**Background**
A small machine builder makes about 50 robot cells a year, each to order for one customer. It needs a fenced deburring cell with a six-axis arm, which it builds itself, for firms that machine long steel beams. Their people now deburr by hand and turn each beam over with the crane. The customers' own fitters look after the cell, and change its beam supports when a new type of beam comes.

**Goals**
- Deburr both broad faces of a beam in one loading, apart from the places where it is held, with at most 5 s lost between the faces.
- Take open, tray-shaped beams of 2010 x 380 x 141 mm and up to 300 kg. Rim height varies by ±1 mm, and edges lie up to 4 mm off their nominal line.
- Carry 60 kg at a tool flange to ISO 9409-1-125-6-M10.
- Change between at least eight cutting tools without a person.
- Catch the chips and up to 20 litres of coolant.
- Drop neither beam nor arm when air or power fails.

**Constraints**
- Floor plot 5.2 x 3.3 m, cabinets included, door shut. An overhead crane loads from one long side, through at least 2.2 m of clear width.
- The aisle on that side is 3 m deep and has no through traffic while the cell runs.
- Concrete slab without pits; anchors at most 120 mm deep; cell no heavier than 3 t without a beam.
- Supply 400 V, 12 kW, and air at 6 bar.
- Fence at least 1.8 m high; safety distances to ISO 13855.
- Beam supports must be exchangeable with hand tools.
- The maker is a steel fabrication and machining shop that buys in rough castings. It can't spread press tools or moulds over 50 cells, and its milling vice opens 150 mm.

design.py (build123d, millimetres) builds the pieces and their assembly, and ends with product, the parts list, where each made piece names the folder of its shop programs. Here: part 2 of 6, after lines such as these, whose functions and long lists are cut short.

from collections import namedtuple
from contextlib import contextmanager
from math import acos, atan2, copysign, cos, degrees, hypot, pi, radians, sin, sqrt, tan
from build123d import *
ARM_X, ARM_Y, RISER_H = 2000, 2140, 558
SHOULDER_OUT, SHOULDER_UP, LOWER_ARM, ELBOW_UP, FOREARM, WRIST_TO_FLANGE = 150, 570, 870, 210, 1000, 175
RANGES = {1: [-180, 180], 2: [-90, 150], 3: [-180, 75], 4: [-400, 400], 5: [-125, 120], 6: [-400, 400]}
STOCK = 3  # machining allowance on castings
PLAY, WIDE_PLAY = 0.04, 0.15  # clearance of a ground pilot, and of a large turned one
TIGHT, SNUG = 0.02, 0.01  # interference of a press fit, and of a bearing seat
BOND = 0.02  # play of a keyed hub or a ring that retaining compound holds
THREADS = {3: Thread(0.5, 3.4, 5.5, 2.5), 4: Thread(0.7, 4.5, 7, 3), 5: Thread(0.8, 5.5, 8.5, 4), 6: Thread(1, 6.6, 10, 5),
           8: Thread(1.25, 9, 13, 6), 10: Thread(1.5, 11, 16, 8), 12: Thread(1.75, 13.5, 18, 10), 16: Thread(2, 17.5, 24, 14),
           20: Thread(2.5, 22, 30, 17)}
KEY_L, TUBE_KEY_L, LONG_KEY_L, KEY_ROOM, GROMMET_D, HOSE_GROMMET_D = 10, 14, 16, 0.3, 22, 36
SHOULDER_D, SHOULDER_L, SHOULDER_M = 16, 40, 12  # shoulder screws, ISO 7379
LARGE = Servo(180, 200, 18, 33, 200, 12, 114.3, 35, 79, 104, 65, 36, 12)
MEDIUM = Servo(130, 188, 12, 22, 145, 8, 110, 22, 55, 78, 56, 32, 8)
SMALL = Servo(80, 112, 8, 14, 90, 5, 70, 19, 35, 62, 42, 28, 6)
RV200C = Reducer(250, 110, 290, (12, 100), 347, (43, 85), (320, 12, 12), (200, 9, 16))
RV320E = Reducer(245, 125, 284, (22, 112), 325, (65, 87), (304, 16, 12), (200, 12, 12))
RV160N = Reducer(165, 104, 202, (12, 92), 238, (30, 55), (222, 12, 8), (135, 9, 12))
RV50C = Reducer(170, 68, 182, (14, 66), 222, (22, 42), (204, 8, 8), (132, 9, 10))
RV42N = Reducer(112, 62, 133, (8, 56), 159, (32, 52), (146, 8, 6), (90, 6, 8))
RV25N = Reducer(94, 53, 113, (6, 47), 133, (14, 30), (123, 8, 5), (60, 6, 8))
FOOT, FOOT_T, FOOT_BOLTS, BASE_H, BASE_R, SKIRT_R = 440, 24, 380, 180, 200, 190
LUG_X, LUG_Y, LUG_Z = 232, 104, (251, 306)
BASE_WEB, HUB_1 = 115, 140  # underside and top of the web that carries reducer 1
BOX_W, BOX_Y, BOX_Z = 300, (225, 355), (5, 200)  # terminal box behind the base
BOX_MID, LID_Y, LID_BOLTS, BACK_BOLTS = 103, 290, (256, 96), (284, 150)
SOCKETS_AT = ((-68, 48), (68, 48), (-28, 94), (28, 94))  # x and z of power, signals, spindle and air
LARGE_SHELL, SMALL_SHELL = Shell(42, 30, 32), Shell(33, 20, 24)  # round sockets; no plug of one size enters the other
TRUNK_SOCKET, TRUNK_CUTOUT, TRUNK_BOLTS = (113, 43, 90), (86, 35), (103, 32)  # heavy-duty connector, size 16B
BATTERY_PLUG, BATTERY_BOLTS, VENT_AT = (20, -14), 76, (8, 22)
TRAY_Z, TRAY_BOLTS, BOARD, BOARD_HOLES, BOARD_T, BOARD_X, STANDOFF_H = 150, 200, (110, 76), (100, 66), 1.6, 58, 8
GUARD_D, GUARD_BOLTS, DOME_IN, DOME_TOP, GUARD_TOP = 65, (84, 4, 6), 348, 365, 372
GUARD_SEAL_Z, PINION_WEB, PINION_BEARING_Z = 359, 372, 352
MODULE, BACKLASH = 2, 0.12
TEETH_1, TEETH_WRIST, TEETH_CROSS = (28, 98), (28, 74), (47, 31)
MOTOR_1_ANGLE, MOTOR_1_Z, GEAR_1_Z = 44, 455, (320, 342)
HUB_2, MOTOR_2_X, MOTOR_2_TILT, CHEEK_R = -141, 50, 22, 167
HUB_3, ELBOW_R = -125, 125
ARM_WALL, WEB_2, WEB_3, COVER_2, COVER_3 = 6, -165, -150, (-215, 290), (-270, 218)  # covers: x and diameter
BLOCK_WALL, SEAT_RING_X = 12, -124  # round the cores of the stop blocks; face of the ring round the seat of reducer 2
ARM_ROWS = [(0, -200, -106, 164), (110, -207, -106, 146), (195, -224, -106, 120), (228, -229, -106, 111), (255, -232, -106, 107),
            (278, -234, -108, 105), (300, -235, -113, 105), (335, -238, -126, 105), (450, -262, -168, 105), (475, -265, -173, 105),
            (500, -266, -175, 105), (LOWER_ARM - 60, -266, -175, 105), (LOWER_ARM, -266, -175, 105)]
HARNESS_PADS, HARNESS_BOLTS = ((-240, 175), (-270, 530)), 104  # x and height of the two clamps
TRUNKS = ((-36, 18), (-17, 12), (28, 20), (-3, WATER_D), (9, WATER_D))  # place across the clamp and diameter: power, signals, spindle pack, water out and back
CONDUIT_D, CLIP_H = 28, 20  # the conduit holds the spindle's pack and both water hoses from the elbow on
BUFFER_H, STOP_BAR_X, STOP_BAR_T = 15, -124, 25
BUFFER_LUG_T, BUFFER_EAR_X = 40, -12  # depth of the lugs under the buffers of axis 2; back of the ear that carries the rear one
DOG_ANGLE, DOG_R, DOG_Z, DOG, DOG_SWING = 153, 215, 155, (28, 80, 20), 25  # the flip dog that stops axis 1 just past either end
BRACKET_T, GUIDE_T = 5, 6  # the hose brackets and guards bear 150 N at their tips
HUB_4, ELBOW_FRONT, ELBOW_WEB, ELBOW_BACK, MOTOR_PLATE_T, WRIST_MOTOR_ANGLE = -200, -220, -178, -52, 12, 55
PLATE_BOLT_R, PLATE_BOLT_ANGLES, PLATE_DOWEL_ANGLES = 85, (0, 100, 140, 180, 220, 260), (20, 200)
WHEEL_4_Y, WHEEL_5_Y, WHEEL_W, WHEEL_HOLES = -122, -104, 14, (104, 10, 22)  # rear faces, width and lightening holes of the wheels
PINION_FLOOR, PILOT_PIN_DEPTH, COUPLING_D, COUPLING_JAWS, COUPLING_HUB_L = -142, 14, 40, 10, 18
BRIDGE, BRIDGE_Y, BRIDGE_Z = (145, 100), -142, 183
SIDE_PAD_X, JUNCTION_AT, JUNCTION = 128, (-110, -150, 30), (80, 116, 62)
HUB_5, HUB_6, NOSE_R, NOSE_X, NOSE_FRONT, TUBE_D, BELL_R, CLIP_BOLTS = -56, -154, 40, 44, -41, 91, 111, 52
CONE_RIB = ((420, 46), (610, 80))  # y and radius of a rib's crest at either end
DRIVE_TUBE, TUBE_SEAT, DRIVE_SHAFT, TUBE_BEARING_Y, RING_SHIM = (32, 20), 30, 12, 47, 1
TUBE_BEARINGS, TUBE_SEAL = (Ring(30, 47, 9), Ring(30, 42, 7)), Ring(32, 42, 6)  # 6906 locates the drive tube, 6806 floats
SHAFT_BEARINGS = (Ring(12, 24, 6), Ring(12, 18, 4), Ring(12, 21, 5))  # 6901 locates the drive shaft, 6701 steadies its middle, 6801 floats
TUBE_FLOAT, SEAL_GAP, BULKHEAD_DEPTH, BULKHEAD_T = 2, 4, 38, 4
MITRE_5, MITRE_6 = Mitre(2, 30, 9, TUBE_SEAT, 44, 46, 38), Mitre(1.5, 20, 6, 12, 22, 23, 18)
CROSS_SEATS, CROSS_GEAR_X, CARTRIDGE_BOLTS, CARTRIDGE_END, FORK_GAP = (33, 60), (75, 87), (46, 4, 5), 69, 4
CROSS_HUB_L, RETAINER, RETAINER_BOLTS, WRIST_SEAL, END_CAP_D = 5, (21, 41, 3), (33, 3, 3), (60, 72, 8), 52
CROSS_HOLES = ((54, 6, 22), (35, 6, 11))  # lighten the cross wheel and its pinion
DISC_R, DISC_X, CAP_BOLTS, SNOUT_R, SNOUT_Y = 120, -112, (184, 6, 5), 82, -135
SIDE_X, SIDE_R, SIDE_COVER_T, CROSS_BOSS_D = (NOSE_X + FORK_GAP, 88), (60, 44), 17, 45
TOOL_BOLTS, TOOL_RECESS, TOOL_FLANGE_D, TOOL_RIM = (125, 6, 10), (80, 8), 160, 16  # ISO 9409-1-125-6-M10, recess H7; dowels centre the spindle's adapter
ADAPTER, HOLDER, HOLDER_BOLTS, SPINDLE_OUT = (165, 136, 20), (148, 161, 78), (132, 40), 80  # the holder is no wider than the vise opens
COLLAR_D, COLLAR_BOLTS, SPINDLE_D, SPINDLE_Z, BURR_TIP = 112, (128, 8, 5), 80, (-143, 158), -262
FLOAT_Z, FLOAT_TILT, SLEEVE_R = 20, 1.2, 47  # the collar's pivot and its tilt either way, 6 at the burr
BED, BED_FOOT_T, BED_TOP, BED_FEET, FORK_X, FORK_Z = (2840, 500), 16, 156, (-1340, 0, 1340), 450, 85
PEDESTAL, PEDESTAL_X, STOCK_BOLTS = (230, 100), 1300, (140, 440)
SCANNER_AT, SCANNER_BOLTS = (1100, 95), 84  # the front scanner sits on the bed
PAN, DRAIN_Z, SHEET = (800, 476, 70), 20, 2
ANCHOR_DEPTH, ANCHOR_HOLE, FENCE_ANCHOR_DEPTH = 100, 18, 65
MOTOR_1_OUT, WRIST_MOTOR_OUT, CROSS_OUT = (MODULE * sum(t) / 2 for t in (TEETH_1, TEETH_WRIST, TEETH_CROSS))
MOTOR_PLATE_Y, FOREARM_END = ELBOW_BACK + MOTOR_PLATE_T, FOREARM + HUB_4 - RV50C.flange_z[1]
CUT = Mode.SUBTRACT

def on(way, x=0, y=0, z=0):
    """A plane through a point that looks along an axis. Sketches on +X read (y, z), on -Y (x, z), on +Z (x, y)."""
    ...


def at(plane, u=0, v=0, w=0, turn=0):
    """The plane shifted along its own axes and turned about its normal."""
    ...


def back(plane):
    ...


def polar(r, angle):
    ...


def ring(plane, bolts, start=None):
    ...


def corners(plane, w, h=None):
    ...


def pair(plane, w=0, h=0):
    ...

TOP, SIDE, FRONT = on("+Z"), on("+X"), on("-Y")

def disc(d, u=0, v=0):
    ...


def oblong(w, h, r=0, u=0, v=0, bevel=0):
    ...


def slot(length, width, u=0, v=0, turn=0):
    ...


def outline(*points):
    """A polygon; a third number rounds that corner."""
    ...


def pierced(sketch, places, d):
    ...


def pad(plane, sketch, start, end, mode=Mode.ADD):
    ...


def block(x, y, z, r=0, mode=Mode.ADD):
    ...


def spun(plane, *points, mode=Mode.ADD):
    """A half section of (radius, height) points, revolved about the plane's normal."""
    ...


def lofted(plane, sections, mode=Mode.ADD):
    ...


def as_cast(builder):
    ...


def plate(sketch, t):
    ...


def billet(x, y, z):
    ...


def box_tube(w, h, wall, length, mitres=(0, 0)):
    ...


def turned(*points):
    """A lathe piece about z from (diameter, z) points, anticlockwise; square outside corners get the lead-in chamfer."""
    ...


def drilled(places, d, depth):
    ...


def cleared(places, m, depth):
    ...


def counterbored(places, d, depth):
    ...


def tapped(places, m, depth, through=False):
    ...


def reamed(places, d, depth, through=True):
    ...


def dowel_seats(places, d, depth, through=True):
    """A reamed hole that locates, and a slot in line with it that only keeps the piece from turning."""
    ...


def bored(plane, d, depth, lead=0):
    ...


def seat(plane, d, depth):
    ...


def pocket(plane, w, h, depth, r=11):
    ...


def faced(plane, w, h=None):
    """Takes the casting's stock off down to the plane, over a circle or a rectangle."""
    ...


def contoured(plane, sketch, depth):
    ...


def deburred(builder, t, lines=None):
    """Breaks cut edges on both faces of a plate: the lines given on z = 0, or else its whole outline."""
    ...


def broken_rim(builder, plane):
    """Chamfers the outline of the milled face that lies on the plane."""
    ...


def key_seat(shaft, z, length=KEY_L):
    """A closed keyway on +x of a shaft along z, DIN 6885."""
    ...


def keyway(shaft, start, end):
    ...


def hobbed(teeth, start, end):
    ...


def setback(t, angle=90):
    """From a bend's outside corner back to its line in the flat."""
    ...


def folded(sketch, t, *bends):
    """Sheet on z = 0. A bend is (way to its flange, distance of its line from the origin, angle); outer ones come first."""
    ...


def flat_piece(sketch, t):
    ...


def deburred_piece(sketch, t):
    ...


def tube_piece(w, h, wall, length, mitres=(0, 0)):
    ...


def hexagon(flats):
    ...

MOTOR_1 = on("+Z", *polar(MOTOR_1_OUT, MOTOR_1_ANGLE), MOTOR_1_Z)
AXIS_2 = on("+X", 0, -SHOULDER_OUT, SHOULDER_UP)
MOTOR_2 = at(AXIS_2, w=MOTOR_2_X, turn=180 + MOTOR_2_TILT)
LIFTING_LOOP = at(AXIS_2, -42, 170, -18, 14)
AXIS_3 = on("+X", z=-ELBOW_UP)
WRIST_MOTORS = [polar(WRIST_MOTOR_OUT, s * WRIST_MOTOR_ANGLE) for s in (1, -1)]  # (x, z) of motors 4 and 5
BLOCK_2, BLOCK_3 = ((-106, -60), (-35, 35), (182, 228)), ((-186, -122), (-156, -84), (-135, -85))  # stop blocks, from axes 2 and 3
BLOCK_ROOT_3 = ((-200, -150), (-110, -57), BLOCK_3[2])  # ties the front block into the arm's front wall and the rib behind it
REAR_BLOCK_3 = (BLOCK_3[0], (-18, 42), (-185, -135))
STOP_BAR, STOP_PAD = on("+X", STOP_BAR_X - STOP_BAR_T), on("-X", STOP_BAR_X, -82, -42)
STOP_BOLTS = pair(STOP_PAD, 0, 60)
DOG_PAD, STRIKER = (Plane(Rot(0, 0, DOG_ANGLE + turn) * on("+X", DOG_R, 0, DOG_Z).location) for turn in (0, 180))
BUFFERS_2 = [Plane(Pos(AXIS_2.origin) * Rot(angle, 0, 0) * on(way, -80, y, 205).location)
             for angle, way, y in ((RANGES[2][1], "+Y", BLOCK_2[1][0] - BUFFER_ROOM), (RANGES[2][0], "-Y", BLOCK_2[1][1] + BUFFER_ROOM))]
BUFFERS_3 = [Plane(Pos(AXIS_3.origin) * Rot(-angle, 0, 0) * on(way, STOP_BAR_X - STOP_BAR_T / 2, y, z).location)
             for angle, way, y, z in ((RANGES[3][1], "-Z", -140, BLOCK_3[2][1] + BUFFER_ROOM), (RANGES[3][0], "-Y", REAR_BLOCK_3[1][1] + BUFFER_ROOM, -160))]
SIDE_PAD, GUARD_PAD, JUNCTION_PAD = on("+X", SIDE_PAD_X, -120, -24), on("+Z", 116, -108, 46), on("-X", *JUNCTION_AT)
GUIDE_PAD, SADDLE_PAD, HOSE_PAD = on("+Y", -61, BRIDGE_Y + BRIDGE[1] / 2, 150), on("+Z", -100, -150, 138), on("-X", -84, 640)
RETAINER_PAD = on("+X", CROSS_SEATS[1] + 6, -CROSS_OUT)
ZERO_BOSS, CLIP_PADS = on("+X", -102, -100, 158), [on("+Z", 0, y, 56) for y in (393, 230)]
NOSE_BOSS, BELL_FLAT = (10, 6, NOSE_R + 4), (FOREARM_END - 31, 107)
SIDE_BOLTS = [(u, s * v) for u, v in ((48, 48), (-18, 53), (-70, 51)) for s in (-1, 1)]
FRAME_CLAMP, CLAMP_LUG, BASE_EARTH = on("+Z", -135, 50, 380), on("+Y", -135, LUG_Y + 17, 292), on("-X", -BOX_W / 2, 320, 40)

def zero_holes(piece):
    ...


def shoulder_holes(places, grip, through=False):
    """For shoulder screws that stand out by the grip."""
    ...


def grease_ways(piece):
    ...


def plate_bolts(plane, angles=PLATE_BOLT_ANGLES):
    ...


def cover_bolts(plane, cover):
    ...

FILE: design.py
def make_turning_frame():
    under, cheek = HUB_1 + RV200C.flange_z[1], HUB_2 + RV320E.flange_z[1]
    with BuildPart() as p:
        spun(TOP, (0, under - STOCK), (SKIRT_R - 8, under - STOCK), (SKIRT_R, 246), (SKIRT_R, 268, 8), (150, 276, 10), (138, 306), (136, DOME_TOP, 22), (0, DOME_TOP))
        for y in (-LUG_Y, LUG_Y):  # lugs for the transport brackets
            block((-LUG_X, LUG_X), (y - 17, y + 17), LUG_Z, 4)
        pad(TOP, outline((-110, -110), (-50, -172), (50, -172), (106, -148), (146, -112), (186, -95, 8), (150, -40, 30), (178, 20), (178, 100), (-110, 100)), 262, 305)
        pad(STRIKER, oblong(24, 36, 3, v=under + 19 - DOG_Z), -35, DOG[2] + 2)  # strikes the dog
        pad(TOP, disc(112), DOME_IN, GUARD_TOP - 1)
        pad(MOTOR_1, oblong(140, 140, 30), -195, -10)  # pedestal of motor 1
        for turn in (45, 135):
            pad(at(MOTOR_1, turn=turn), oblong(228, 26, 10), -175, -10)
        pad(MOTOR_1, oblong(184, 184, 16), -22, -1)
        pad(MOTOR_1, oblong(168, 168, 12), -2, STOCK)
        pad(AXIS_2, disc(2 * CHEEK_R), cheek - STOCK, 0)
        pad(MOTOR_2, oblong(188, 188, 24), -MOTOR_2_X, STOCK)
        pad(at(MOTOR_2, 0, -104), disc(34) + oblong(34, 20, v=10), -MOTOR_2_X, -4)  # grease boss
        pad(SIDE, outline((-172, 262), (-176, 360, 60), (-296, 500), (-150, 570), (-34, 456), (-52, 400, 40), (-52, 262)), cheek, -1)
        skirt = disc(2 * SKIRT_R - 1) - disc(2 * SKIRT_R - 44)  # the front wall sweeps up into the cheek
        lofted(TOP, [(z, Pos(0, -out) * (skirt & oblong(x - cheek + 1, 300, 0, (x + cheek - 1) / 2, -150)))
                     for z, x, out in ((250, 112, 0), (310, 110, 0), (352, 84, 0), (385, 62, 20), (440, 32, 66), (505, 4, 116))])
        pad(LIFTING_LOOP, oblong(108, 66, 16) - oblong(74, 34, 8), -18, 0)
        for buffer in BUFFERS_2:
            pad(buffer, oblong(70, 44, 5, 15), -BUFFER_LUG_T, 0)
        pad(AXIS_2, outline((120, -20), (226, -52, 4), (226, -52 - BUFFER_LUG_T, 4), (100, -120)), cheek + 1, BUFFER_EAR_X)
        spun(TOP, (0, 200), (142, 200), (142, 247, 3), (130, 248), (130, 256), (124, 300), (122, DOME_IN - STOCK, 14), (0, DOME_IN - STOCK), mode=CUT)  # gear room
        pad(TOP, disc(GUARD_D + 7), 300, GUARD_TOP + 46, CUT)
        pad(MOTOR_1, disc(LARGE.pilot - 2 * STOCK), PINION_WEB - MOTOR_1_Z, 10, CUT)
        pad(MOTOR_1, disc(66), -150, 0, CUT)
        spun(AXIS_2, (0, -70), (139, -70), (139, -12, 8), (80, -12), (80, 26, 8), (54, 26), (54, 60), (0, 60), mode=CUT)
        as_cast(p)
        faced(on("-Z", z=under), 2 * SKIRT_R)
        seat(on("-Z", z=under), RV200C.case, 17)
        tapped(ring(on("-Z", z=under), RV200C.case_bolts), 12, 22)
        faced(on("-Z", z=DOME_IN), 110)
        seat(on("-Z", z=DOME_IN), 100 - SNUG, 10)  # bearing 6816 of the centre gear
        bored(on("-Z", z=DOME_IN + 10), 92, GUARD_SEAL_Z - DOME_IN - 10)
        seat(on("-Z", z=GUARD_SEAL_Z), 80, 8)  # lip seal 65 x 80 x 8
        faced(back(AXIS_2.offset(cheek)), 2 * CHEEK_R + 4)
        seat(back(AXIS_2.offset(cheek)), RV320E.case, 27)
        tapped(ring(back(AXIS_2.offset(cheek)), RV320E.case_bolts), 12, 22)
        tapped([hole for way, s in (("+X", 1), ("-X", -1)) for hole in corners(on(way, s * LUG_X, 0, sum(LUG_Z) / 2), 2 * LUG_Y, 28)], 12, 20)
        for face, size in ((MOTOR_1, 174), (MOTOR_2, 196)):
            faced(face, size, size)
            seat(face, LARGE.pilot, 8)
            tapped(ring(face, (LARGE.pcd, 4)), LARGE.m, 22)
        seat(MOTOR_1.offset(PINION_WEB - MOTOR_1_Z), 72 - SNUG, PINION_WEB - PINION_BEARING_Z + 1)  # bearing 6910 of the pinion, clear of the floor
        tapped(BUFFERS_2, 8, 13)
        tapped(pair(CLAMP_LUG, 24), 6, 12)
        grease_ways("Turning frame")
        zero_holes("Turning frame")
    return p.part


def arm_sections(rows, wall=0):
    return [(z, outline((x0 + wall, wall - y, 28 - wall), (x1 - wall, wall - y, 38 - wall), (x1 - wall, y - wall, 38 - wall), (x0 + wall, y - wall, 28 - wall)))
            for z, x0, x1, y in rows]


def make_lower_arm():
    upper = on("+X", z=LOWER_ARM)
    with BuildPart() as p:
        lofted(TOP, arm_sections(ARM_ROWS))
        spun(SIDE, (0, COVER_2[0] - STOCK), (COVER_2[1] / 2, COVER_2[0] - STOCK), (166, -190, 20), (166, -105, 8), (0, -105))
        spun(upper, (0, COVER_3[0] - STOCK), (110, COVER_3[0] - STOCK), (112, -173, 10), (98, -168), (96, HUB_3 + 4), (0, HUB_3 + 4))
        block((BLOCK_2[0][0] - 8, BLOCK_2[0][1]), *BLOCK_2[1:], 5)
        for x, y, heights in (BLOCK_3, BLOCK_ROOT_3, REAR_BLOCK_3):
            block(x, y, [LOWER_ARM + z for z in heights], 5)
        block((-185, -153), (-75, -52), (LOWER_ARM - 195, LOWER_ARM - 60), 9)  # rib under the upper hub
        pad(ZERO_BOSS, disc(36), -23, 0)
        lofted(TOP, [(z, oblong(x1 - x0 - 68, 2 * y + 8, 3, (x0 + x1) / 2 - 5)) for z, x0, x1, y in ARM_ROWS[:6]])  # raised strip
        lofted(TOP, arm_sections(ARM_ROWS[2:-1], ARM_WALL), CUT)
        for (x, y, z), up in ((BLOCK_2, 0), (REAR_BLOCK_3, LOWER_ARM)):  # cored out from inside
            block((x[0] - 2 * BLOCK_WALL, x[1] - BLOCK_WALL), (y[0] + BLOCK_WALL, y[1] - BLOCK_WALL), (up + z[0] + BLOCK_WALL, up + z[1] - BLOCK_WALL), 5, CUT)
        pad(upper, disc(COVER_3[1]), COVER_3[0], COVER_3[0] + 22)
        for x, z in HARNESS_PADS:
            pad(on("+X", x, 0, z), oblong(132, 38, 8), -STOCK, 27)
        block((-200, WEB_2 - STOCK - 2), (-70, 70), (80, 215), 10, CUT)
        pad(SIDE, outline((-126, 110), (126, 110), (101, 204), (-101, 204)) - disc(318), -198, -118, CUT)
        spun(SIDE, (0, -230), (125, -230), (125, -193), (152, -190, 8), (154, WEB_2 - STOCK, 8), (0, WEB_2 - STOCK), mode=CUT)
        spun(upper, (0, -280), (88, -280), (88, -250), (104, -249, 5), (104, -182, 6), (86, -178), (85, WEB_3 - STOCK, 4), (0, WEB_3 - STOCK), mode=CUT)
        spun(SIDE, (0, HUB_2 + STOCK), (119, HUB_2 + STOCK), (119, SEAT_RING_X), (146, SEAT_RING_X), (147, -100), (0, -100), mode=CUT)
        as_cast(p)
        seat(SIDE.offset(SEAT_RING_X), RV320E.hub, SEAT_RING_X - HUB_2)
        cleared(ring(SIDE.offset(HUB_2), RV320E.hub_bolts), 12, HUB_2 - WEB_2 + STOCK)
        seat(upper.offset(HUB_3 + 4), RV160N.hub, 4)
        cleared(ring(upper.offset(HUB_3), RV160N.hub_bolts), 12, HUB_3 - WEB_3 + STOCK)
        for axis, web, d, cover in ((SIDE, WEB_2, 226, COVER_2), (upper, WEB_3, 158, COVER_3)):
            faced(back(axis.offset(cover[0])), cover[1] + 6)
            faced(back(axis.offset(web)), d)
            tapped(cover_bolts(back(axis.offset(cover[0])), cover), 6, 12)
        for x, z in HARNESS_PADS:
            pocket(on("-X", x - STOCK - 1, 0, z), 156, 44, STOCK + 1)
            tapped(pair(on("-X", x, 0, z), HARNESS_BOLTS), 6, 10)
        zero_holes("Lower arm")
    return p.part


def make_elbow_housing():
    rear, cheek = on("+Y"), HUB_3 + RV160N.flange_z[1]
    with BuildPart() as p:
        spun(rear, (0, ELBOW_FRONT - STOCK), (ELBOW_R, ELBOW_FRONT - STOCK), (ELBOW_R, -200, 5), (110, -194), (108, -152, 10), (92, -140), (92, ELBOW_BACK + STOCK), (0, ELBOW_BACK + STOCK))
        for x, z in WRIST_MOTORS:
            spun(on("+Y", x, 0, z), (0, -166), (45, -166, 16), (45, ELBOW_BACK + STOCK), (0, ELBOW_BACK + STOCK))
        spun(AXIS_3, (0, cheek - STOCK), (ELBOW_R, cheek - STOCK), (ELBOW_R, -40, 10), (98, -10), (96, STOCK), (0, STOCK))
        pad(SIDE, outline((-196, -60), (-196, -118, 20), (-104, -268), (0, -210), (-56, -100), (-56, -40)), cheek + 1, -14)  # neck
        pad(SIDE, outline((-204, -92), (-206, -118), (-112, -284, 8), (-60, -296), (-60, -284), (-104, -272), (-192, -112), (-190, -92)), -20, 68)  # motor shield
        pad(SIDE, outline((-112, -280), (-92, -335, 14), (-20, -335, 14), (0, -296), (-60, -288)) - slot(46, 20, -56, -314), 14, 32)  # lifting ear
        pad(SIDE, outline((-108, -276), (-92, -276), (-72, -120), (-88, -120)), 56, 67)  # strut
        bridge = on("+Z", 0, BRIDGE_Y, BRIDGE_Z)
        pad(bridge, oblong(*BRIDGE, 6) - oblong(70, 30, 6, v=-BRIDGE[1] / 2), -12, STOCK)
        for leg in corners(bridge, BRIDGE[0] - 28, BRIDGE[1] - 22):
            pad(leg, oblong(28, 22, 6), -128, -6)
        block((80, SIDE_PAD_X), (-140, -78), (-70, GUARD_PAD.origin.Z), 3)
        block((JUNCTION_AT[0], -70), (-192, -108), (-14, 74), 3)
        block((-118, -50), (-186, -122), (116, SADDLE_PAD.origin.Z), 3)
        pad(STOP_PAD, oblong(44, 96, 18), -76, 0)
        pad(FRONT, disc(158), 40, -ELBOW_WEB - STOCK, CUT)  # gear room
        for x, z in WRIST_MOTORS:
            pad(FRONT, disc(75, x, z), 40, -PINION_FLOOR, CUT)
        pad(FRONT, disc(62), 150, 230, CUT)
        pad(FRONT, disc(RV50C.hub - 2 * STOCK), STOCK - HUB_4, 230, CUT)
        spun(AXIS_3, (0, -80), (98, -80), (98, -28), (87, -27), (86, -18), (52, -18), (52, 10), (0, 10), mode=CUT)
        as_cast(p)
        faced(on("-Y", y=ELBOW_FRONT), 2 * ELBOW_R + 4)
        bored(on("-Y", y=ELBOW_FRONT), RV50C.flange + 2, 8)  # room for the heads of the forearm's screws
        seat(on("-Y", y=ELBOW_FRONT + 8), RV50C.hub, HUB_4 - ELBOW_FRONT - 8)
        cleared(ring(on("-Y", y=HUB_4), RV50C.hub_bolts), 10, ELBOW_WEB - HUB_4 + STOCK)
        faced(rear.offset(ELBOW_BACK), 186)
        for x, z in WRIST_MOTORS:
            faced(on("+Y", x, ELBOW_BACK, z), 92)
        counterbored(ring(rear.offset(ELBOW_WEB + STOCK), RV50C.hub_bolts), 18, STOCK)
        tapped(plate_bolts(rear.offset(ELBOW_BACK)), 6, 15)
        reamed(plate_bolts(rear.offset(ELBOW_BACK), PLATE_DOWEL_ANGLES), 6 - TIGHT, 12, False)
        reamed([on("+Y", x, PINION_FLOOR, z) for x, z in WRIST_MOTORS], 12 - TIGHT, PILOT_PIN_DEPTH, False)  # pins for the pinions' bearings
        faced(back(AXIS_3.offset(cheek)), 2 * ELBOW_R + 2)
        seat(back(AXIS_3.offset(cheek)), RV160N.case, 39)
        tapped(ring(back(AXIS_3.offset(cheek)), RV160N.case_bolts), 8, 18)
        faced(AXIS_3, 136, 136)
        seat(AXIS_3, MEDIUM.pilot, 8)
        tapped(ring(AXIS_3, (MEDIUM.pcd, 4)), MEDIUM.m, 18, True)
        faced(bridge, BRIDGE[0] + 12, BRIDGE[1] + 12)
        for face in (bridge, on("-Y", y=ELBOW_FRONT)):
            broken_rim(p, face)
        tapped(corners(bridge, BRIDGE[0] - 28, BRIDGE[1] - 22), 8, 16)  # accessory holes
        tapped(corners(bridge, BRIDGE[0] - 56, BRIDGE[1] - 18), 5, 7)
        tapped(pair(SIDE_PAD, 0, 60) + pair(JUNCTION_PAD, 64, 64), 6, 13)
        tapped(pair(GUARD_PAD, 0, 36) + pair(SADDLE_PAD, 0, 36), 5, 13)
        tapped(pair(at(GUIDE_PAD, v=8), 0, 16), 5, 13)
        shoulder_holes(STOP_BOLTS, STOP_BAR_T)
        grease_ways("Elbow housing")
        zero_holes("Elbow housing")
    return p.part


def make_forearm():
    """About the wrist centre; the tube runs back along +y."""
    rear, end, cheek, front = on("+Y"), FOREARM_END, HUB_5 - 4, TUBE_BEARINGS[0]
    with BuildPart() as p:
        spun(rear, (0, 200), (TUBE_D / 2, 200), (TUBE_D / 2, 450, 300), (66, 596, 20), (78, 612, 12), (80, 668), (94, 672, 4), (96, 714), (103, 717, 2), (104, end - 28), (BELL_R, end - 26, 2), (BELL_R, end + STOCK), (0, end + STOCK))
        lofted(rear, [(0, oblong(2 * NOSE_X - 2, 2 * NOSE_R, 8)), (70, oblong(2 * NOSE_X - 2, 2 * NOSE_R, 10)), (135, oblong(90, 2 * NOSE_R, 28))])
        lofted(rear, [(135, oblong(90, 2 * NOSE_R, 28)), (200, disc(TUBE_D))])
        spun(SIDE, (0, cheek - STOCK), (78, cheek - STOCK), (78, -46, 4), (56, -44), (54, -32, 4), (NOSE_R + 0.5, -30), (NOSE_R + 0.5, NOSE_X + STOCK), (0, NOSE_X + STOCK))
        pad(FRONT, disc(END_CAP_D + 9), 0, -NOSE_FRONT)
        spun(rear, (0, 150), (44, 150), (49, 153), (49, 165), (44, 168), (0, 168))  # collar
        pad(TOP, outline((-52, 40), (-52, 76), (-43, 128), (-36, 128), (-36, 40)), -30, 30)  # blend from the neck into the cheek
        for angle in (-28, 10, 170, 208):  # gussets on the cheek
            pad(Plane(Rot(angle, 0, 0) * FRONT.location), outline((-50, 36), (-50, 72), (-44, 72), (-18, 36)), -5, 5)
        pad(TOP, slot(34, 18, *NOSE_BOSS[:2]), -NOSE_BOSS[2], NOSE_BOSS[2])  # grease bosses
        for k in range(4):  # ribs on the cone, each ending in a pad
            rib = Plane(Rot(0, 90 * k, 0) * SIDE.location)
            lofted(rib, [(w, outline((CONE_RIB[0][0], 36), *[(y, r - e) for y, r in CONE_RIB], (CONE_RIB[1][0], 36))) for w, e in ((-16, 6), (-11, 0), (11, 0), (16, 6))])
            pad(Plane(Rot(0, 90 * k, 0)), oblong(46, 50, 5, v=HOSE_PAD.origin.Y), 60, -HOSE_PAD.origin.X)
            pad(Plane(Rot(0, 90 * k, 0)), oblong(50, 22, 3, v=BELL_FLAT[0]), 90, BELL_FLAT[1])  # flat on the bell
        pad(FRONT, oblong(TUBE_D + 4, 30, bevel=5), -430, -160)  # rib along either side
        for saddle in CLIP_PADS:
            lofted(saddle, [(-36, oblong(78, 76, 6)), (-12, oblong(72, 34, 6)), (0, oblong(70, 24, 6))])
        spun(rear, (0, 30), (18.5, 30), (18.5, 71), (32, 75), (33, 135), (38, 200), (38, 450), (58, 600), (70, 619), (72, 676), (86, 682), (88, end - 35), (88, 790), (0, 790), mode=CUT)
        lofted(rear, [(76, oblong(70, 62, 12)), (133, oblong(74, 64, 22)), (180, oblong(52, 52, 24))], CUT)  # cores out the neck's corners
        pad(HOSE_PAD, oblong(20, 46, 8), -22, -10)  # boss behind the bracket's screws
        pad(SIDE, disc(68) + oblong(50, 67, u=17, bevel=8), -26, 34, CUT)  # gear room
        pad(SIDE, disc(CROSS_BOSS_D + 2 * FORK_GAP, *polar(-CROSS_OUT, RANGES[5][0])), -28, NOSE_X + 2 * STOCK, CUT)  # clears the housing at the end of its range
        block((-34, 0), (10, 42), (-22, 22), mode=CUT)
        pad(SIDE, disc(68), -70, -26, CUT)
        pad(FRONT, disc(41), -44, 50, CUT)
        as_cast(p)
        faced(rear.offset(end), 2 * BELL_R + 4)
        seat(rear.offset(end), RV50C.case, BULKHEAD_DEPTH)
        tapped(ring(rear.offset(end), RV50C.case_bolts), 8, 18)
        seat(on("-Y", y=NOSE_FRONT), END_CAP_D, TUBE_BEARING_Y - 2 - NOSE_FRONT)
        seat(on("-Y", y=TUBE_BEARING_Y - 2), front.outside - SNUG, front.width + 2)
        seat(on("-Y", y=TUBE_BEARING_Y + front.width), TUBE_SEAL.outside, TUBE_SEAL.width + SEAL_GAP)
        faced(on("-X", cheek), 162)
        seat(on("-X", cheek), RV42N.hub, HUB_5 - cheek)
        tapped(ring(on("-X", HUB_5), RV42N.hub_bolts), 8, 15)
        faced(on("+X", NOSE_X), 2 * NOSE_R + 6)
        seat(on("+X", NOSE_X), 34, 11)
        tapped(ring(on("+X", NOSE_X), CARTRIDGE_BOLTS), 5, 10, True)
        tapped(pair(HOSE_PAD, 0, 26), 6, 13)
        tapped([hole for saddle in CLIP_PADS for hole in pair(saddle, CLIP_BOLTS)], 8, 14)
        grease_ways("Forearm")
        zero_holes("Forearm")
    return p.part


def side_outline(ends=0, sides=0):
    """The gear case beside the wrist, drawn in at its ends and its sides."""
    rear, front, h = SIDE_R[0] - ends, ends - CROSS_OUT - SIDE_R[1], SIDE_R[0] - sides
    return outline((rear, -h, 0.3 * h), (rear, h, 0.3 * h), (front + 36, h, 0.4 * h), (front, 0.42 * h, 0.3 * h), (front, -0.42 * h, 0.3 * h), (front + 36, -h, 0.4 * h))

def make_tilting_housing():
    second, flange_5, flange_6 = on("+X", y=-CROSS_OUT), HUB_5 - RV42N.flange_z[0], HUB_6 + RV25N.flange_z[1]
    floor, inner = CROSS_GEAR_X[0] - 1, HUB_5 - 4 - FORK_GAP
    with BuildPart() as p:
        spun(FRONT, (0, 70), (24, 70), (SNOUT_R, 110, 4), (SNOUT_R, 126), (SNOUT_R - 3, 128), (SNOUT_R - 3, -SNOUT_Y), (0, -SNOUT_Y))
        spun(SIDE, (0, DISC_X - STOCK), (102, DISC_X - STOCK), (104, DISC_X + 1), (DISC_R, DISC_X + 1, 5), (DISC_R, -82, 5), (101, -81), (100, -70, 3), (91, -69), (90, inner, 2), (0, inner))
        lofted(SIDE, [(-108, oblong(34, 130, 8, -99)), (-82, oblong(42, 124, 8, -103)), (-48, oblong(40, 104, 8, -104))])  # web from disc to snout
        pad(second, disc(CROSS_BOSS_D), -24, SIDE_X[0] + 2)
        pad(SIDE, side_outline(), SIDE_X[0], SIDE_X[1] + STOCK)
        pad(SIDE, Sketch() + [disc(18, u, v + copysign(2, v)) for u, v in SIDE_BOLTS], SIDE_X[1] - 24, SIDE_X[1] + STOCK)  # screw bosses
        for s in (-1, 1):  # ribs from the disc's rim to the snout
            lofted(SIDE, [(-108, oblong(16, 40, 4, -94, s * 66)), (-30, oblong(16, 14, 4, -112, s * 68))])
        pad(second, disc(36) + oblong(30, 36, u=-15), -19, 25, CUT)  # room for the mitre gears
        spun(FRONT, (0, 99), (49, 99), (50, 109), (53, 109), (53, 140), (0, 140), mode=CUT)
        spun(SIDE, (0, -120), (77, -120), (77, flange_5 - STOCK), (63, flange_5 - STOCK), (63, -55), (0, -55), mode=CUT)
        pad(SIDE, disc(66), 40, 100, CUT)
        pad(SIDE, disc(2 * SIDE_R[0] - 24) + disc(2 * SIDE_R[1] - 24, -CROSS_OUT), floor + STOCK, 100, CUT)
        as_cast(p)
        faced(on("-X", DISC_X), 212)
        bored(on("-X", DISC_X), RV42N.flange + 3, flange_5 - DISC_X)
        seat(on("-X", flange_5), RV42N.case, 27)
        tapped(ring(on("-X", flange_5), RV42N.case_bolts), 6, 13)
        tapped(ring(on("-X", DISC_X), CAP_BOLTS), 5, 12)
        bored(on("-Y", y=SNOUT_Y), RV25N.flange + 2, flange_6 - SNOUT_Y)
        seat(on("-Y", y=flange_6), RV25N.case, 18)
        tapped(ring(on("-Y", y=flange_6), RV25N.case_bolts), 5, 11)
        faced(on("+X", SIDE_X[1], -31), 196, 132)
        for axis, r in zip((SIDE, second), SIDE_R):
            bored(axis.offset(SIDE_X[1]), 2 * r - 18, SIDE_X[1] - floor)
        seat(SIDE.offset(floor), 78 - SNUG, floor - CARTRIDGE_END + 10)  # bearing 6812
        seat(SIDE.offset(CARTRIDGE_END - 10), *WRIST_SEAL[1:])
        bored(second.offset(floor), RETAINER[1] + 2, floor - RETAINER_PAD.origin.X)
        seat(RETAINER_PAD, 24 - SNUG, RETAINER_PAD.origin.X - CROSS_SEATS[0])  # two bearings 6901
        tapped(ring(RETAINER_PAD, RETAINER_BOLTS), 3, 7)
        bored(second.offset(CROSS_SEATS[0]), 20, 9)
        tapped([at(SIDE, u, v, SIDE_X[1]) for u, v in SIDE_BOLTS], 4, 10)
        grease_ways("Tilting housing")
        zero_holes("Tilting housing")
    return p.part


def make_side_cover():
    with BuildPart() as p:
        lofted(TOP, [(-STOCK, side_outline()), (5, side_outline()), (SIDE_COVER_T, side_outline(22, 38))])
        lofted(TOP, [(-STOCK, side_outline(14, 14)), (2, side_outline(15, 15)), (SIDE_COVER_T - 6, side_outline(28, 41))], CUT)
        pad(TOP, disc(18) + disc(18, -CROSS_OUT), -STOCK, SIDE_COVER_T - 5)
        as_cast(p)
        faced(on("-Z", -31), 196, 132)
        cleared([at(back(TOP), u, v) for u, v in SIDE_BOLTS], 4, 12)
        counterbored([at(TOP, u, v, 15) for u, v in SIDE_BOLTS], 16, 11)
        grease_ways("Side cover")
    return p.part


# ---------------------------------------------------------------- arm: turned pieces and gears
def make_guard_tube():
    top = GUARD_TOP - BASE_WEB
    with BuildPart() as p:
        turned((57, -6), (100, -6), (100, 0), (GUARD_D - PLAY, 0), (GUARD_D - PLAY, top), (57, top))
        cleared(ring(on("-Z", z=-6), GUARD_BOLTS), 6, 6)
    return p.part


def make_pinion(s, teeth, start, end, outside, mouth):
    """A long pinion on a motor's shaft, in the motor's coordinates, with a bearing of its own by the teeth."""
    tip, hub, free = MODULE * (teeth + 2), s.shaft + 14, s.shaft + 9
    with BuildPart() as p:
        turned(*mouth, (tip, start), (tip, end), *outside, (hub, -6), (s.shaft, -6), (s.shaft, -s.shaft_l), (free, -s.shaft_l))
        hobbed(teeth, start, end)
        keyway(s.shaft, -s.shaft_l, -6)
    return p.part


def make_axis_1_pinion():
    start, end = GEAR_1_Z[0] - 1 - MOTOR_1_Z, GEAR_1_Z[1] + 1 - MOTOR_1_Z
    journal = [(50 + SNUG, end), (50 + SNUG, end + 22), (LARGE.shaft + 14, end + 25)]  # bearing 6910
    return make_pinion(LARGE, TEETH_1[0], start, end, journal, [(LARGE.shaft + 9, start)])


def make_wrist_pinion(wheel_y):
    start, end = wheel_y - WHEEL_W - 1 - MOTOR_PLATE_Y, wheel_y + 1 - MOTOR_PLATE_Y
    mouth = [(SMALL.shaft + 9, start + 10), (32 - SNUG, start + 10), (32 - SNUG, start)]  # bearing 6201
    return make_pinion(SMALL, TEETH_WRIST[0], start, end, [(SMALL.shaft + 14, end)], mouth)


def make_axis_4_pinion():
    return make_wrist_pinion(WHEEL_4_Y)


def make_axis_5_pinion():
    return make_wrist_pinion(WHEEL_5_Y)


def make_wheel(teeth, bore, width, hub, hub_l, holes=None):
    tip = MODULE * (teeth + 2)
    with BuildPart() as p:
        turned((bore, -width - hub_l), (hub, -width - hub_l), (hub, -width), (tip, -width), (tip, 0), (bore, 0))
        hobbed(teeth, -width, 0)
        keyway(bore, -width - hub_l, 0)
        if holes:
            drilled(ring(TOP, holes), holes[2], width)
    return p.part


def make_axis_4_wheel():
    return make_wheel(TEETH_WRIST[1], 55, WHEEL_W, 76, 12, WHEEL_HOLES)


def make_axis_5_wheel():
    return make_wheel(TEETH_WRIST[1], TUBE_SEAT, WHEEL_W, 44, WHEEL_5_Y - WHEEL_W - WHEEL_4_Y - RING_SHIM, WHEEL_HOLES)


def make_cross_wheel():
    return make_wheel(TEETH_CROSS[0], DRIVE_SHAFT, CROSS_GEAR_X[1] - CROSS_GEAR_X[0], 22, CROSS_HUB_L, CROSS_HOLES[0])


def make_cross_pinion():
    return make_wheel(TEETH_CROSS[1], DRIVE_SHAFT, CROSS_GEAR_X[1] - CROSS_GEAR_X[0], 22, CROSS_HUB_L, CROSS_HOLES[1])


TUBE_ENDS, SHAFT_ENDS = (MITRE_6.back + RING_SHIM, FOREARM + WHEEL_5_Y), (12, FOREARM + MOTOR_PLATE_Y - SMALL.shaft_l - COUPLING_JAWS)  # from the wrist centre
TUBE_KEYS, SHAFT_KEYS, CROSS_KEYS = (MITRE_5.key_at, TUBE_ENDS[1] - 9.5), (MITRE_6.key_at, SHAFT_ENDS[1] - 10), (MITRE_6.key_at, CROSS_GEAR_X[1] - 8)
SHAFT_BEARINGS_Y = (TUBE_ENDS[0], sum(TUBE_ENDS) / 2, TUBE_ENDS[1] - SHAFT_BEARINGS[2].width)
FLOATING_Y, BULKHEAD_Y = FOREARM + WHEEL_4_Y - TUBE_BEARINGS[1].width, FOREARM_END - BULKHEAD_DEPTH


def make_drive_tube():
    (outside, inside), (front, rear), (fixed, _, floating) = DRIVE_TUBE, TUBE_ENDS, SHAFT_BEARINGS
    journal, shoulders = TUBE_SEAT - BOND, (TUBE_BEARING_Y + TUBE_BEARINGS[0].width, FLOATING_Y)
    seats, floors = (fixed.outside + BOND, floating.outside + PLAY / 2), (front + fixed.width, rear - floating.width - 1)
    with BuildPart() as p:
        turned((seats[0], front), (journal, front), (journal, shoulders[0]), (outside, shoulders[0]), (outside, shoulders[1]), (journal, shoulders[1]),
               (journal, rear), (seats[1], rear), (seats[1], floors[1]), (inside, floors[1] - 1), (inside, floors[0]), (seats[0], floors[0]))
        for y in TUBE_KEYS:
            key_seat(TUBE_SEAT, y, TUBE_KEY_L)
    return p.part


def make_drive_shaft():
    front, rear = SHAFT_ENDS
    with BuildPart() as p:
        turned((0, front), (DRIVE_SHAFT, front), (DRIVE_SHAFT, rear), (0, rear))
        for y, length in zip(SHAFT_KEYS, (KEY_L, LONG_KEY_L)):
            key_seat(DRIVE_SHAFT, y, length)
    return p.part


def make_cross_shaft():
    d, start, end = DRIVE_SHAFT - BOND, SHAFT_ENDS[0], CROSS_GEAR_X[1]
    with BuildPart() as p:
        turned((0, start), (d, start), (d, CROSS_SEATS[0] + 6), (15, CROSS_SEATS[0] + 6), (15, CROSS_SEATS[1]), (d, CROSS_SEATS[1]), (d, end), (0, end))
        for z in CROSS_KEYS:
            key_seat(DRIVE_SHAFT, z)
    return p.part


def coupling_jaws(start):
    jaw = (disc(COUPLING_D) - disc(SMALL.shaft + 1)) & outline((0, 0), polar(COUPLING_D, -20), polar(COUPLING_D, 20))
    return Sketch() + [jaw.rotate(Axis.Z, start + 120 * k) for k in range(3)]


def make_coupling():
    """The motor's half of the plug-in jaw coupling, in the motor's coordinates."""
    with BuildPart() as p:
        pad(TOP, disc(COUPLING_D) - disc(SMALL.shaft), -SMALL.shaft_l, -10)
        keyway(SMALL.shaft, -SMALL.shaft_l, 0)
        pad(TOP, coupling_jaws(60), 1 - SMALL.shaft_l - COUPLING_JAWS, -SMALL.shaft_l)
    return p.part


def make_coupling_hub():
    with BuildPart() as p:
        pad(TOP, disc(COUPLING_D) - disc(DRIVE_SHAFT + BOND), -COUPLING_HUB_L, 0)
        keyway(DRIVE_SHAFT, -COUPLING_HUB_L, 0)
        pad(TOP, coupling_jaws(0), 0, COUPLING_JAWS - 1)
    return p.part


def make_coupling_spider():
    with BuildPart() as p:
        pad(TOP, disc(COUPLING_D - 1) - disc(13) - coupling_jaws(0) - coupling_jaws(60), 0, COUPLING_JAWS)
    return p.part


def make_bearing_retainer():
    inside, outside, t = RETAINER
    return flat_piece(pierced(disc(outside) - disc(inside), ring(TOP, RETAINER_BOLTS), 3.4), t)


def make_cartridge():
    (a, b), end, bore = CROSS_SEATS, CARTRIDGE_END, 24 - SNUG
    with BuildPart() as p:
        turned((bore, a), (34 - PLAY, a), (34 - PLAY, NOSE_X), (60 + SNUG, NOSE_X), (60 + SNUG, end), (bore, end), (bore, b), (20, b), (20, a + 6), (bore, a + 6))
        cleared(ring(on("+Z", z=end), CARTRIDGE_BOLTS), 5, end - NOSE_X)
    return p.part


def make_bulkhead():
    """Shuts reducer 4's grease room off from the hollow forearm, and carries the drive tube's rear seal."""
    rim, hole, floor, t = RV50C.case - WIDE_PLAY, DRIVE_TUBE[0] + 4, BULKHEAD_T - TUBE_SEAL.width, BULKHEAD_T
    with BuildPart() as p:
        turned((hole, -t), (168, -t), (168, 0), (rim, 0), (rim, t), (TUBE_SEAL.outside, t), (TUBE_SEAL.outside, floor), (hole, floor))
    return p.part


def make_wrist_cap():
    with BuildPart() as p:
        turned((162, 0), (198, 0), (198, 6), (170, 6), (166, 14), (124, 24), (116, 38), (0, 38), (0, 33), (104, 33), (112, 18), (162, 8))
        cleared(ring(back(TOP), CAP_BOLTS), 5, 6)
        grease_ways("Wrist cap")
    return p.part


FLANGE_WEB = WRIST_TO_FLANGE + HUB_6 - TOOL_RECESS[1] - 8  # under the sunk heads of its screws


def make_tool_flange():
    """On the hub of reducer 6 at z = 0; its face is ISO 9409-1-125-6-M10."""
    face, floor = WRIST_TO_FLANGE + HUB_6, WRIST_TO_FLANGE + HUB_6 - TOOL_RECESS[1]
    with BuildPart() as p:
        turned((24, 0), (RV25N.hub, 0), (RV25N.hub, -5), (137, -5), (137, -17), (146, -17), (146, face - TOOL_RIM), (TOOL_FLANGE_D, face - TOOL_RIM),
               (TOOL_FLANGE_D, face), (TOOL_RECESS[0] - 1, face), (TOOL_RECESS[0] - 1, floor), (24, floor))
        seat(on("+Z", z=face), *TOOL_RECESS)
        cleared(ring(on("+Z", z=floor), RV25N.hub_bolts), 8, floor)
        counterbored(ring(on("+Z", z=floor), RV25N.hub_bolts), 14, floor - FLANGE_WEB)
        tapped(ring(on("+Z", z=face), TOOL_BOLTS, 0), 10, face + 5, True)
        reamed(ring(on("+Z", z=face), (TOOL_BOLTS[0], 2), 30), 10, 10, False)
        zero_holes("Tool flange")
    return p.part


# ---------------------------------------------------------------- arm: plates, covers and brackets
def make_motor_plate():
    top = TOP.offset(MOTOR_PLATE_T)
    with BuildPart() as p:
        plate(disc(184) + [oblong(92, 92, 14, x, z) for x, z in WRIST_MOTORS] - [disc(64, x, z) for x, z in WRIST_MOTORS + [(0, 0)]], MOTOR_PLATE_T)
        cleared(plate_bolts(top), 6, MOTOR_PLATE_T)
        dowel_seats(plate_bolts(top, PLATE_DOWEL_ANGLES), 6, MOTOR_PLATE_T)
        for x, z in WRIST_MOTORS + [(0, 0)]:
            seat(at(top, x, z), SMALL.pilot, MOTOR_PLATE_T + 0.5)
            tapped(ring(at(top, x, z), (SMALL.pcd, 4)), SMALL.m, MOTOR_PLATE_T, True)
        grease_ways("Motor plate")
    return p.part


def make_stop_bar():
    """Carries both buffers of axis 3, on two fitted shoulder screws that take the blow in shear."""
    front, rear = (Plane(STOP_BAR.location.inverse() * buffer.location) for buffer in BUFFERS_3)
    (a, b), heel = (tuple(at(front, v=v).origin)[:2] for v in (-15, 15)), rear.origin.X
    with BuildPart() as p:
        plate(outline(a, b, (-102, 4, 12), (heel, 4, 12), (heel, -96, 8)), STOP_BAR_T)
        reamed([on("+Z", bolt.origin.Y, bolt.origin.Z, STOP_BAR_T) for bolt in STOP_BOLTS], SHOULDER_D, STOP_BAR_T)
        tapped([front, rear], 8, 13)
    return p.part


def make_stop_dog():
    w, length, t = DOG
    with BuildPart() as p:
        plate(slot(length + w, w, 0, length / 2, 90), t)
        drilled([TOP.offset(t)], SHOULDER_D + 0.2, t)
    return p.part


def make_shoulder_cover():
    return flat_piece(pierced(disc(COVER_2[1]), cover_bolts(TOP, COVER_2), 6.6), 3)


def make_elbow_cover():
    return flat_piece(pierced(disc(COVER_3[1]), cover_bolts(TOP, COVER_3), 6.6), 3)


LID_BATTERY = at(TOP, BOARD_X + BATTERY_PLUG[0], BATTERY_PLUG[1], 3)


def make_box_lid():
    with BuildPart() as p:
        plate(pierced(pierced(oblong(276, 116, 5), corners(TOP, *LID_BOLTS), 5.5), [LID_BATTERY], 10) - disc(16, *VENT_AT), 3)
        tapped(pair(LID_BATTERY, BATTERY_BOLTS), 4, 3, True)
    return p.part


SOCKETS = [at(TOP, x, BOX_MID - z, 4) for x, z in SOCKETS_AT]
TRAY_DROP = 22


def socket_bolts(face, shell=LARGE_SHELL):
    return pair(face, shell.bolts, shell.bolts)


def make_socket_plate():
    with BuildPart() as p:
        sheet = pierced(oblong(BOX_W, 194, 5), corners(TOP, *BACK_BOLTS), 6.6) - [oblong(*TRUNK_CUTOUT, 2, s.origin.X, s.origin.Y) for s in SOCKETS[:2]]
        plate(pierced(pierced(sheet, SOCKETS[2:], 31), pair(at(TOP, 0, BOX_MID - TRAY_Z + TRAY_DROP), TRAY_BOLTS), 4.5), 4)
        tapped([hole for k, s in enumerate(SOCKETS) for hole in (corners(s, *TRUNK_BOLTS) if k < 2 else socket_bolts(s))], 4, 4, True)
    return p.part


def make_board_tray():
    """Upside down: the boards stand under z = 0."""
    reach = BOX_Y[1] - LID_Y
    with BuildPart() as p:
        sheet = outline((-120, -42, 4), (120, -42, 4), (120, reach + 28, 4), (-120, reach + 28, 4))
        folded(pierced(sheet, [h for s in pair(TOP, 2 * BOARD_X) for h in corners(s, *BOARD_HOLES)], 4.2), SHEET, ("+Y", reach - setback(SHEET), 90))
        drilled(pair(on("+Y", 0, reach, TRAY_DROP), TRAY_BOLTS), 5.4, SHEET)
    return p.part


def make_brake_board():
    return flat_piece(pierced(oblong(*BOARD), corners(TOP, *BOARD_HOLES), 3.2), BOARD_T)


def make_encoder_board():
    return make_brake_board()


def make_harness_clamp():
    with BuildPart() as p:
        pad(TOP, pierced(oblong(124, 30, 3), pair(TOP, HARNESS_BOLTS), 6.6), 0, 34)
        for u, d in TRUNKS:
            pad(FRONT, disc(d, u, 18), -20, 20, CUT)
    return p.part


def make_harness_guard():
    with BuildPart() as p:
        sheet = oblong(160, 150) - [oblong(36, 36, 6, s * 80, 30) for s in (-1, 1)] + [oblong(30, 50, 0, s * 65, -78) for s in (-1, 1)]
        plate(pierced(sheet, pair(TOP, HARNESS_BOLTS), 6.6), 3)
    return p.part


MOTOR_GLANDS = [on("+X", JUNCTION[0] / 2 + 14, v, w) for v in (-64, -40, -16, 8) for w in (12, 33)]
USER_GLANDS = [on("+X", JUNCTION[0] / 2 + 14, v, 52) for v in (-16, -40, -64)]
TRUNK_GLANDS, PACK_HOLDER = [on("+Z", 14, v, JUNCTION[2] + 14) for v in (-52, -10)], on("-Y", -22, 20, JUNCTION[2] + CONDUIT_D / 2 + 3)


def make_junction_box():
    w, h, depth = JUNCTION
    with BuildPart() as p:
        pad(TOP, oblong(w, h, 6, v=(w - h) / 2), 0, depth)
        for glands, d in ((MOTOR_GLANDS, 18), (USER_GLANDS, 14), (TRUNK_GLANDS, 30)):
            for gland in glands:
                pad(gland, disc(d), -14, 0)
        pad(PACK_HOLDER, disc(CONDUIT_D + 10) - disc(CONDUIT_D), -10, 10)
        drilled(pair(on("+Z", z=depth), 64, 64), 6.6, depth)
        counterbored(pair(on("+Z", z=depth), 64, 64), 11, depth - 6)
    return p.part


def make_hose_clip():
    with BuildPart() as p:
        pad(TOP, pierced(oblong(68, 20, 3), pair(TOP, CLIP_BOLTS), 9), 0, 6)
        pad(FRONT, disc(CONDUIT_D + 8, 0, CLIP_H) + oblong(CONDUIT_D + 8, CLIP_H, v=CLIP_H / 2), -10, 10)
        pad(FRONT, disc(CONDUIT_D, 0, CLIP_H), -10, 10, CUT)
    return p.part


BRACKET_REACH = 36
BRACKET_SOCKETS = [(on("-X", BRACKET_REACH, v, BRACKET_REACH), SMALL_SHELL if v else LARGE_SHELL) for v in (-44, 0, 44)]


def make_connector_bracket():
    line = BRACKET_REACH + BRACKET_T - setback(BRACKET_T)
    with BuildPart() as p:
        sheet = pierced(outline((-26, -68, 4), (91, -68, 4), (91, 68, 4), (-26, 68, 4)), pair(TOP, 0, 60), 6.6)
        folded(sheet - [disc(shell.barrel + 1, line + BRACKET_REACH - setback(BRACKET_T), s.origin.Y) for s, shell in BRACKET_SOCKETS], BRACKET_T, ("+X", line, 90))
        tapped([hole for socket in BRACKET_SOCKETS for hole in socket_bolts(*socket)], 4, BRACKET_T, True)
    return p.part


def make_harness_bracket():
    """Holds the harness to the turning frame, so that axis 2 doesn't pull at it in the guard tube."""
    _, out, down = CLAMP_LUG.origin - FRAME_CLAMP.origin
    line = out + GUIDE_T - setback(GUIDE_T)
    foot = line - down - setback(GUIDE_T)
    with BuildPart() as p:
        folded(pierced(outline((-22, -64, 4), (22, -64, 4), (22, foot + 11, 4), (-22, foot + 11, 4)), pair(at(TOP, v=foot), 24), 7), GUIDE_T, ("+Y", line, -90))
        tapped(pair(TOP.offset(GUIDE_T), 0, HARNESS_BOLTS), 6, GUIDE_T, True)
    return p.part


def make_motor_guard():
    with BuildPart() as p:
        sheet = outline((-8, -26, 3), (12, -26, 3), (34, 16, 10), (34, 172, 8), (-72, 172, 4), (-72, 84, 4), (-8, 84))
        folded(pierced(sheet, pair(TOP, 0, 36) + pair(at(TOP, 20, 140), 0, 36), 5.5), BRACKET_T, ("-X", 16, -90))
    return p.part


def make_hose_guide():
    """The hooked rail beside the elbow's bridge."""
    with BuildPart() as p:
        sheet = outline((12, -20, 3), (12, 26, 3), (-30, 26), (-50, 12), (-206, 12, 10), (-242, 48, 3), (-260, 30, 3), (-210, -20, 16))
        folded(pierced(sheet, pair(at(TOP, v=8), 0, 16), 6), GUIDE_T, ("-X", 86, -90))
    return p.part


def make_hose_saddle():
    with BuildPart() as p:
        folded(pierced(oblong(40, 150, 3, 0, -45), pair(TOP, 0, 36) + pair(at(TOP, 0, -98), 0, 26), 5.5), BRACKET_T, ("-Y", 68, -45))
    return p.part


HOSE_BEND, HOSE_HOLE = 22, (-176, -8)
HOSE_EYE = Plane(HOSE_PAD.location * on("+X", -HOSE_BEND - setback(BRACKET_T), HOSE_HOLE[1], setback(BRACKET_T) - HOSE_BEND - HOSE_HOLE[0]).location)


def make_hose_bracket():
    """The forked arm on the forearm that carries the hose pack."""
    with BuildPart() as p:
        sheet = outline((12, -24, 3), (12, 24, 3), (-50, 24), (-160, 26, 8), (-128, 84, 4), (-146, 92, 4), (-214, 6), (-214, -18), (-160, -42, 10), (-50, -24))
        folded(pierced(sheet, pair(TOP, 0, 26), 6.6) - disc(HOSE_GROMMET_D, *HOSE_HOLE), BRACKET_T, ("-X", HOSE_BEND, 90))
    return p.part


# ---------------------------------------------------------------- spindle
ADAPTER_SCREWS = [h for h in ring(TOP, TOOL_BOLTS, 0) if abs(h.origin.Y) > 1]


def make_adapter_plate():
    w, h, t = ADAPTER
    with BuildPart() as p:
        plate(oblong(w, h, bevel=10) - slot(90, 60), t)
        cleared([s.offset(t) for s in ADAPTER_SCREWS], 10, t)
        counterbored([s.offset(t) for s in ADAPTER_SCREWS], 17, 10)
        cleared(corners(back(TOP), *HOLDER_BOLTS), 8, t)
        counterbored(corners(back(TOP), *HOLDER_BOLTS), 14, 9)
        dowel_seats(ring(back(TOP), (TOOL_BOLTS[0], 2), -30), 10, 11, False)
    return p.part


def make_spindle_holder():
    w, length, h = HOLDER
    front, top = SPINDLE_OUT - length, on("+Z", z=h / 2)
    with BuildPart() as p:
        billet((-w / 2, w / 2), (front, SPINDLE_OUT), (-h / 2, h / 2))
        for face, s in ((top, 1), (back(top).offset(h), -1)):
            side = [(w / 2 - 22, s * front), (w / 2, s * (front + 22)), (w / 2, s * SPINDLE_OUT)]
            contoured(face, outline(*side, *[(-u, v) for u, v in side[::-1]]), h / 2 + 1)
        seat(top, COLLAR_D, h / 2 + 1)
        bored(on("-Z", z=-h / 2), COLLAR_D + 2, h / 2)
        tapped(ring(top, COLLAR_BOLTS), 5, 12)
        tapped(corners(top, 116), 6, 8)  # accessory holes
        tapped(corners(on("+Y", y=SPINDLE_OUT), *HOLDER_BOLTS), 8, 18)
    return p.part


COLLAR_PORT, SPINDLE_PORTS = on("+Z", 0, COLLAR_BOLTS[0] / 2, HOLDER[2] / 2 + 18), ring(on("+Z", z=SPINDLE_Z[1] + 18), (58, 6))
SLEEVE_SCREW = on("+Y", -SLEEVE_R, 6, HOLDER[2] / 2 + 14)


def make_floating_collar():
    """The fixed half. Air pistons in its wall centre the sleeve and set the force on the burr; they aren't drawn"""
    top, bore = HOLDER[2] / 2, SLEEVE_R + (FLOAT_Z + HOLDER[2] / 2) * tan(radians(FLOAT_TILT))
    with BuildPart() as p:
        spun(TOP, (bore, -top), ((COLLAR_D - PLAY) / 2, -top), ((COLLAR_D - PLAY) / 2, top), (71, top), (71, top + 6), (bore, top + 6))
        add(Solid.make_sphere(SLEEVE_R + 3 + PLAY, TOP.offset(FLOAT_Z)), mode=CUT)
        pad(SIDE, disc(7.4, 0, FLOAT_Z), 0, SLEEVE_R + 7, CUT)
        pad(COLLAR_PORT, hexagon(10), -12, 0)
        cleared(ring(on("+Z", z=top + 6), COLLAR_BOLTS), 5, 6)
    return p.part


def make_floating_sleeve():
    """The tilting half; a screw draws its slit ring shut on the spindle."""
    top, ring_z = HOLDER[2] / 2, SLEEVE_SCREW.origin.Z
    with BuildPart() as p:
        spun(TOP, (0, -top), (SLEEVE_R, -top), (SLEEVE_R, ring_z - 6), (54, ring_z - 6), (54, ring_z + 6), (0, ring_z + 6))
        add(Solid.make_sphere(SLEEVE_R + 3, TOP.offset(FLOAT_Z)))
        pad(SIDE, disc(5, 0, FLOAT_Z), 0, SLEEVE_R + 6)  # the peg that takes the spindle's torque
        pad(TOP, disc(SPINDLE_D), *SPINDLE_Z, CUT)
        block((-60, 0), (-1, 1), (top, ring_z + 6), mode=CUT)
        pad(SLEEVE_SCREW, disc(8), 0, 30, CUT)
        cleared([SLEEVE_SCREW], 4, 6)
        drilled([SLEEVE_SCREW.offset(-7)], 4, 12)
    return p.part


TAPER = [(11.1, 0), (6.5, 31.5), (3, 31.5), (3, 44), (0, 44)]  # ISO 20, 7:24, with its pull stud


def make_spindle_body():
    r, (low, high) = SPINDLE_D / 2, SPINDLE_Z
    with BuildPart() as p:
        spun(TOP, (20.05, low), (r - 5, low), (r, low + 8), (r, high, 3), (0, high), (0, 90), (20.05, 90))
        for z in (-122, 102, 118, 134):  # seams of nose, rear cap and release cylinder
            pad(TOP, disc(90) - disc(SPINDLE_D - 3), z, z + 2, CUT)
        for port in SPINDLE_PORTS:  # tool release, taper blast, sealing air, water in, water out, drawbar sensors
            pad(port, hexagon(13), -18, 0)
        pad(TOP, disc(24), high, high + 16)
    return p.part


def make_spindle_shaft():
    with BuildPart() as p:
        spun(on("+Z", z=SPINDLE_Z[0] - 4), (20, 0), (20, 230), (0, 230), *TAPER[::-1])
    return p.part


def make_tool(*cutter):
    with BuildPart() as p:
        spun(TOP, *TAPER[::-1], (11.1, -1), (20, -1), (20, -5), (15, -5), (15, -15.6), (20, -15.6), (20, -19), (11, -19), (11, -30), *cutter)
    return p.part


def make_burr_tool():
    tip = BURR_TIP - SPINDLE_Z[0] + 4
    return make_tool((5, -32), (4, tip + 22), (6, tip + 20), (6, tip, 4), (0, tip))


def make_brush_tool():
    return make_tool((46, -30, 2), (46, -42, 2), (0, -42))


# ---------------------------------------------------------------- riser
RISER_T, RISER_FOOT, RISER_ANCHORS, RISER_TUBE, RISER_PAD_T = 25, 600, (520, 260), 300, 12


def riser_anchors(plane):
    return corners(plane, *RISER_ANCHORS) + corners(plane, *RISER_ANCHORS[::-1])


def make_riser_foot():
    return deburred_piece(pierced(oblong(RISER_FOOT, RISER_FOOT, 20), riser_anchors(TOP), ANCHOR_HOLE) - disc(200), RISER_T)


def make_riser_column():
    return tube_piece(RISER_TUBE, RISER_TUBE, 10, RISER_H - 2 * RISER_T - RISER_PAD_T)


def make_riser_gusset():
    return flat_piece(outline((0, 0), (135, 0), (135, 25), (20, 360), (0, 360)), 12)


def machined_pad(w, h, t, holes, d):
    """A pad that is faced after welding, in one plane with its fellows."""
    plate(pierced(oblong(w, h, bevel=8), holes, d), t + STOCK)
    faced(TOP.offset(t), w + 24, h + 24)


def make_riser_pad():
    with BuildPart() as p:
        machined_pad(56, 56, RISER_PAD_T, [TOP], THREADS[20].clear)
    return p.part


def make_riser_top():
    with BuildPart() as p:
        plate(oblong(FOOT, FOOT, 22) - disc(200), RISER_T)
        deburred(p, RISER_T)
        tapped(corners(TOP.offset(RISER_T), FOOT_BOLTS), 20, RISER_T, True)
    return p.part


# ---------------------------------------------------------------- positioner: bed and stocks
BED_SIDE_H, BED_SIDE_T, DECK_T, BED_ANCHOR = BED_TOP - BED_FOOT_T - 8, 10, 8, (80, 620)


def make_bed_foot():
    return deburred_piece(pierced(oblong(150, 700, bevel=12), corners(TOP, *BED_ANCHOR), ANCHOR_HOLE), BED_FOOT_T)


def make_bed_side():
    middle = BED_FOOT_T + BED_SIDE_H / 2
    with BuildPart() as p:
        sheet = oblong(BED[0], BED_SIDE_H) - [oblong(140, 90, 3, s * FORK_X, FORK_Z - middle) for s in (-1, 1)]
        plate(sheet, BED_SIDE_T)
        deburred(p, BED_SIDE_T, sheet.wires())
        tapped(pair(on("+Z", SCANNER_AT[0], SCANNER_AT[1] - middle, BED_SIDE_T), SCANNER_BOLTS), 6, BED_SIDE_T, True)
    return p.part


def make_bed_rib():
    return flat_piece(oblong(BED[1] - 2 * BED_SIDE_T, BED_SIDE_H), BED_SIDE_T)


def make_fork_tube():
    return tube_piece(150, 100, 5, BED[1] - 2 * BED_SIDE_T)


def make_bed_deck():
    return deburred_piece(oblong(*BED) - [disc(30, s * x, y) for s in (-1, 1) for x in range(520, 1121, 150) for y in (-210, 210)], DECK_T)

def make_pedestal():
    with BuildPart() as p:
        box_tube(*PEDESTAL, 12, BED[1] - 20)
        tapped(corners(on("+Y", y=PEDESTAL[1] / 2), *STOCK_BOLTS), 12, 12, True)
        reamed(pair(on("+Y", y=PEDESTAL[1] / 2), 0, STOCK_BOLTS[1]), 12 - TIGHT, 12)
    return p.part


def make_pedestal_cap():
    return flat_piece(oblong(PEDESTAL[0] - 10, PEDESTAL[1] - 10, 13), 4)


def make_pan_guide():
    return tube_piece(50, 50, 3, PAN[1])
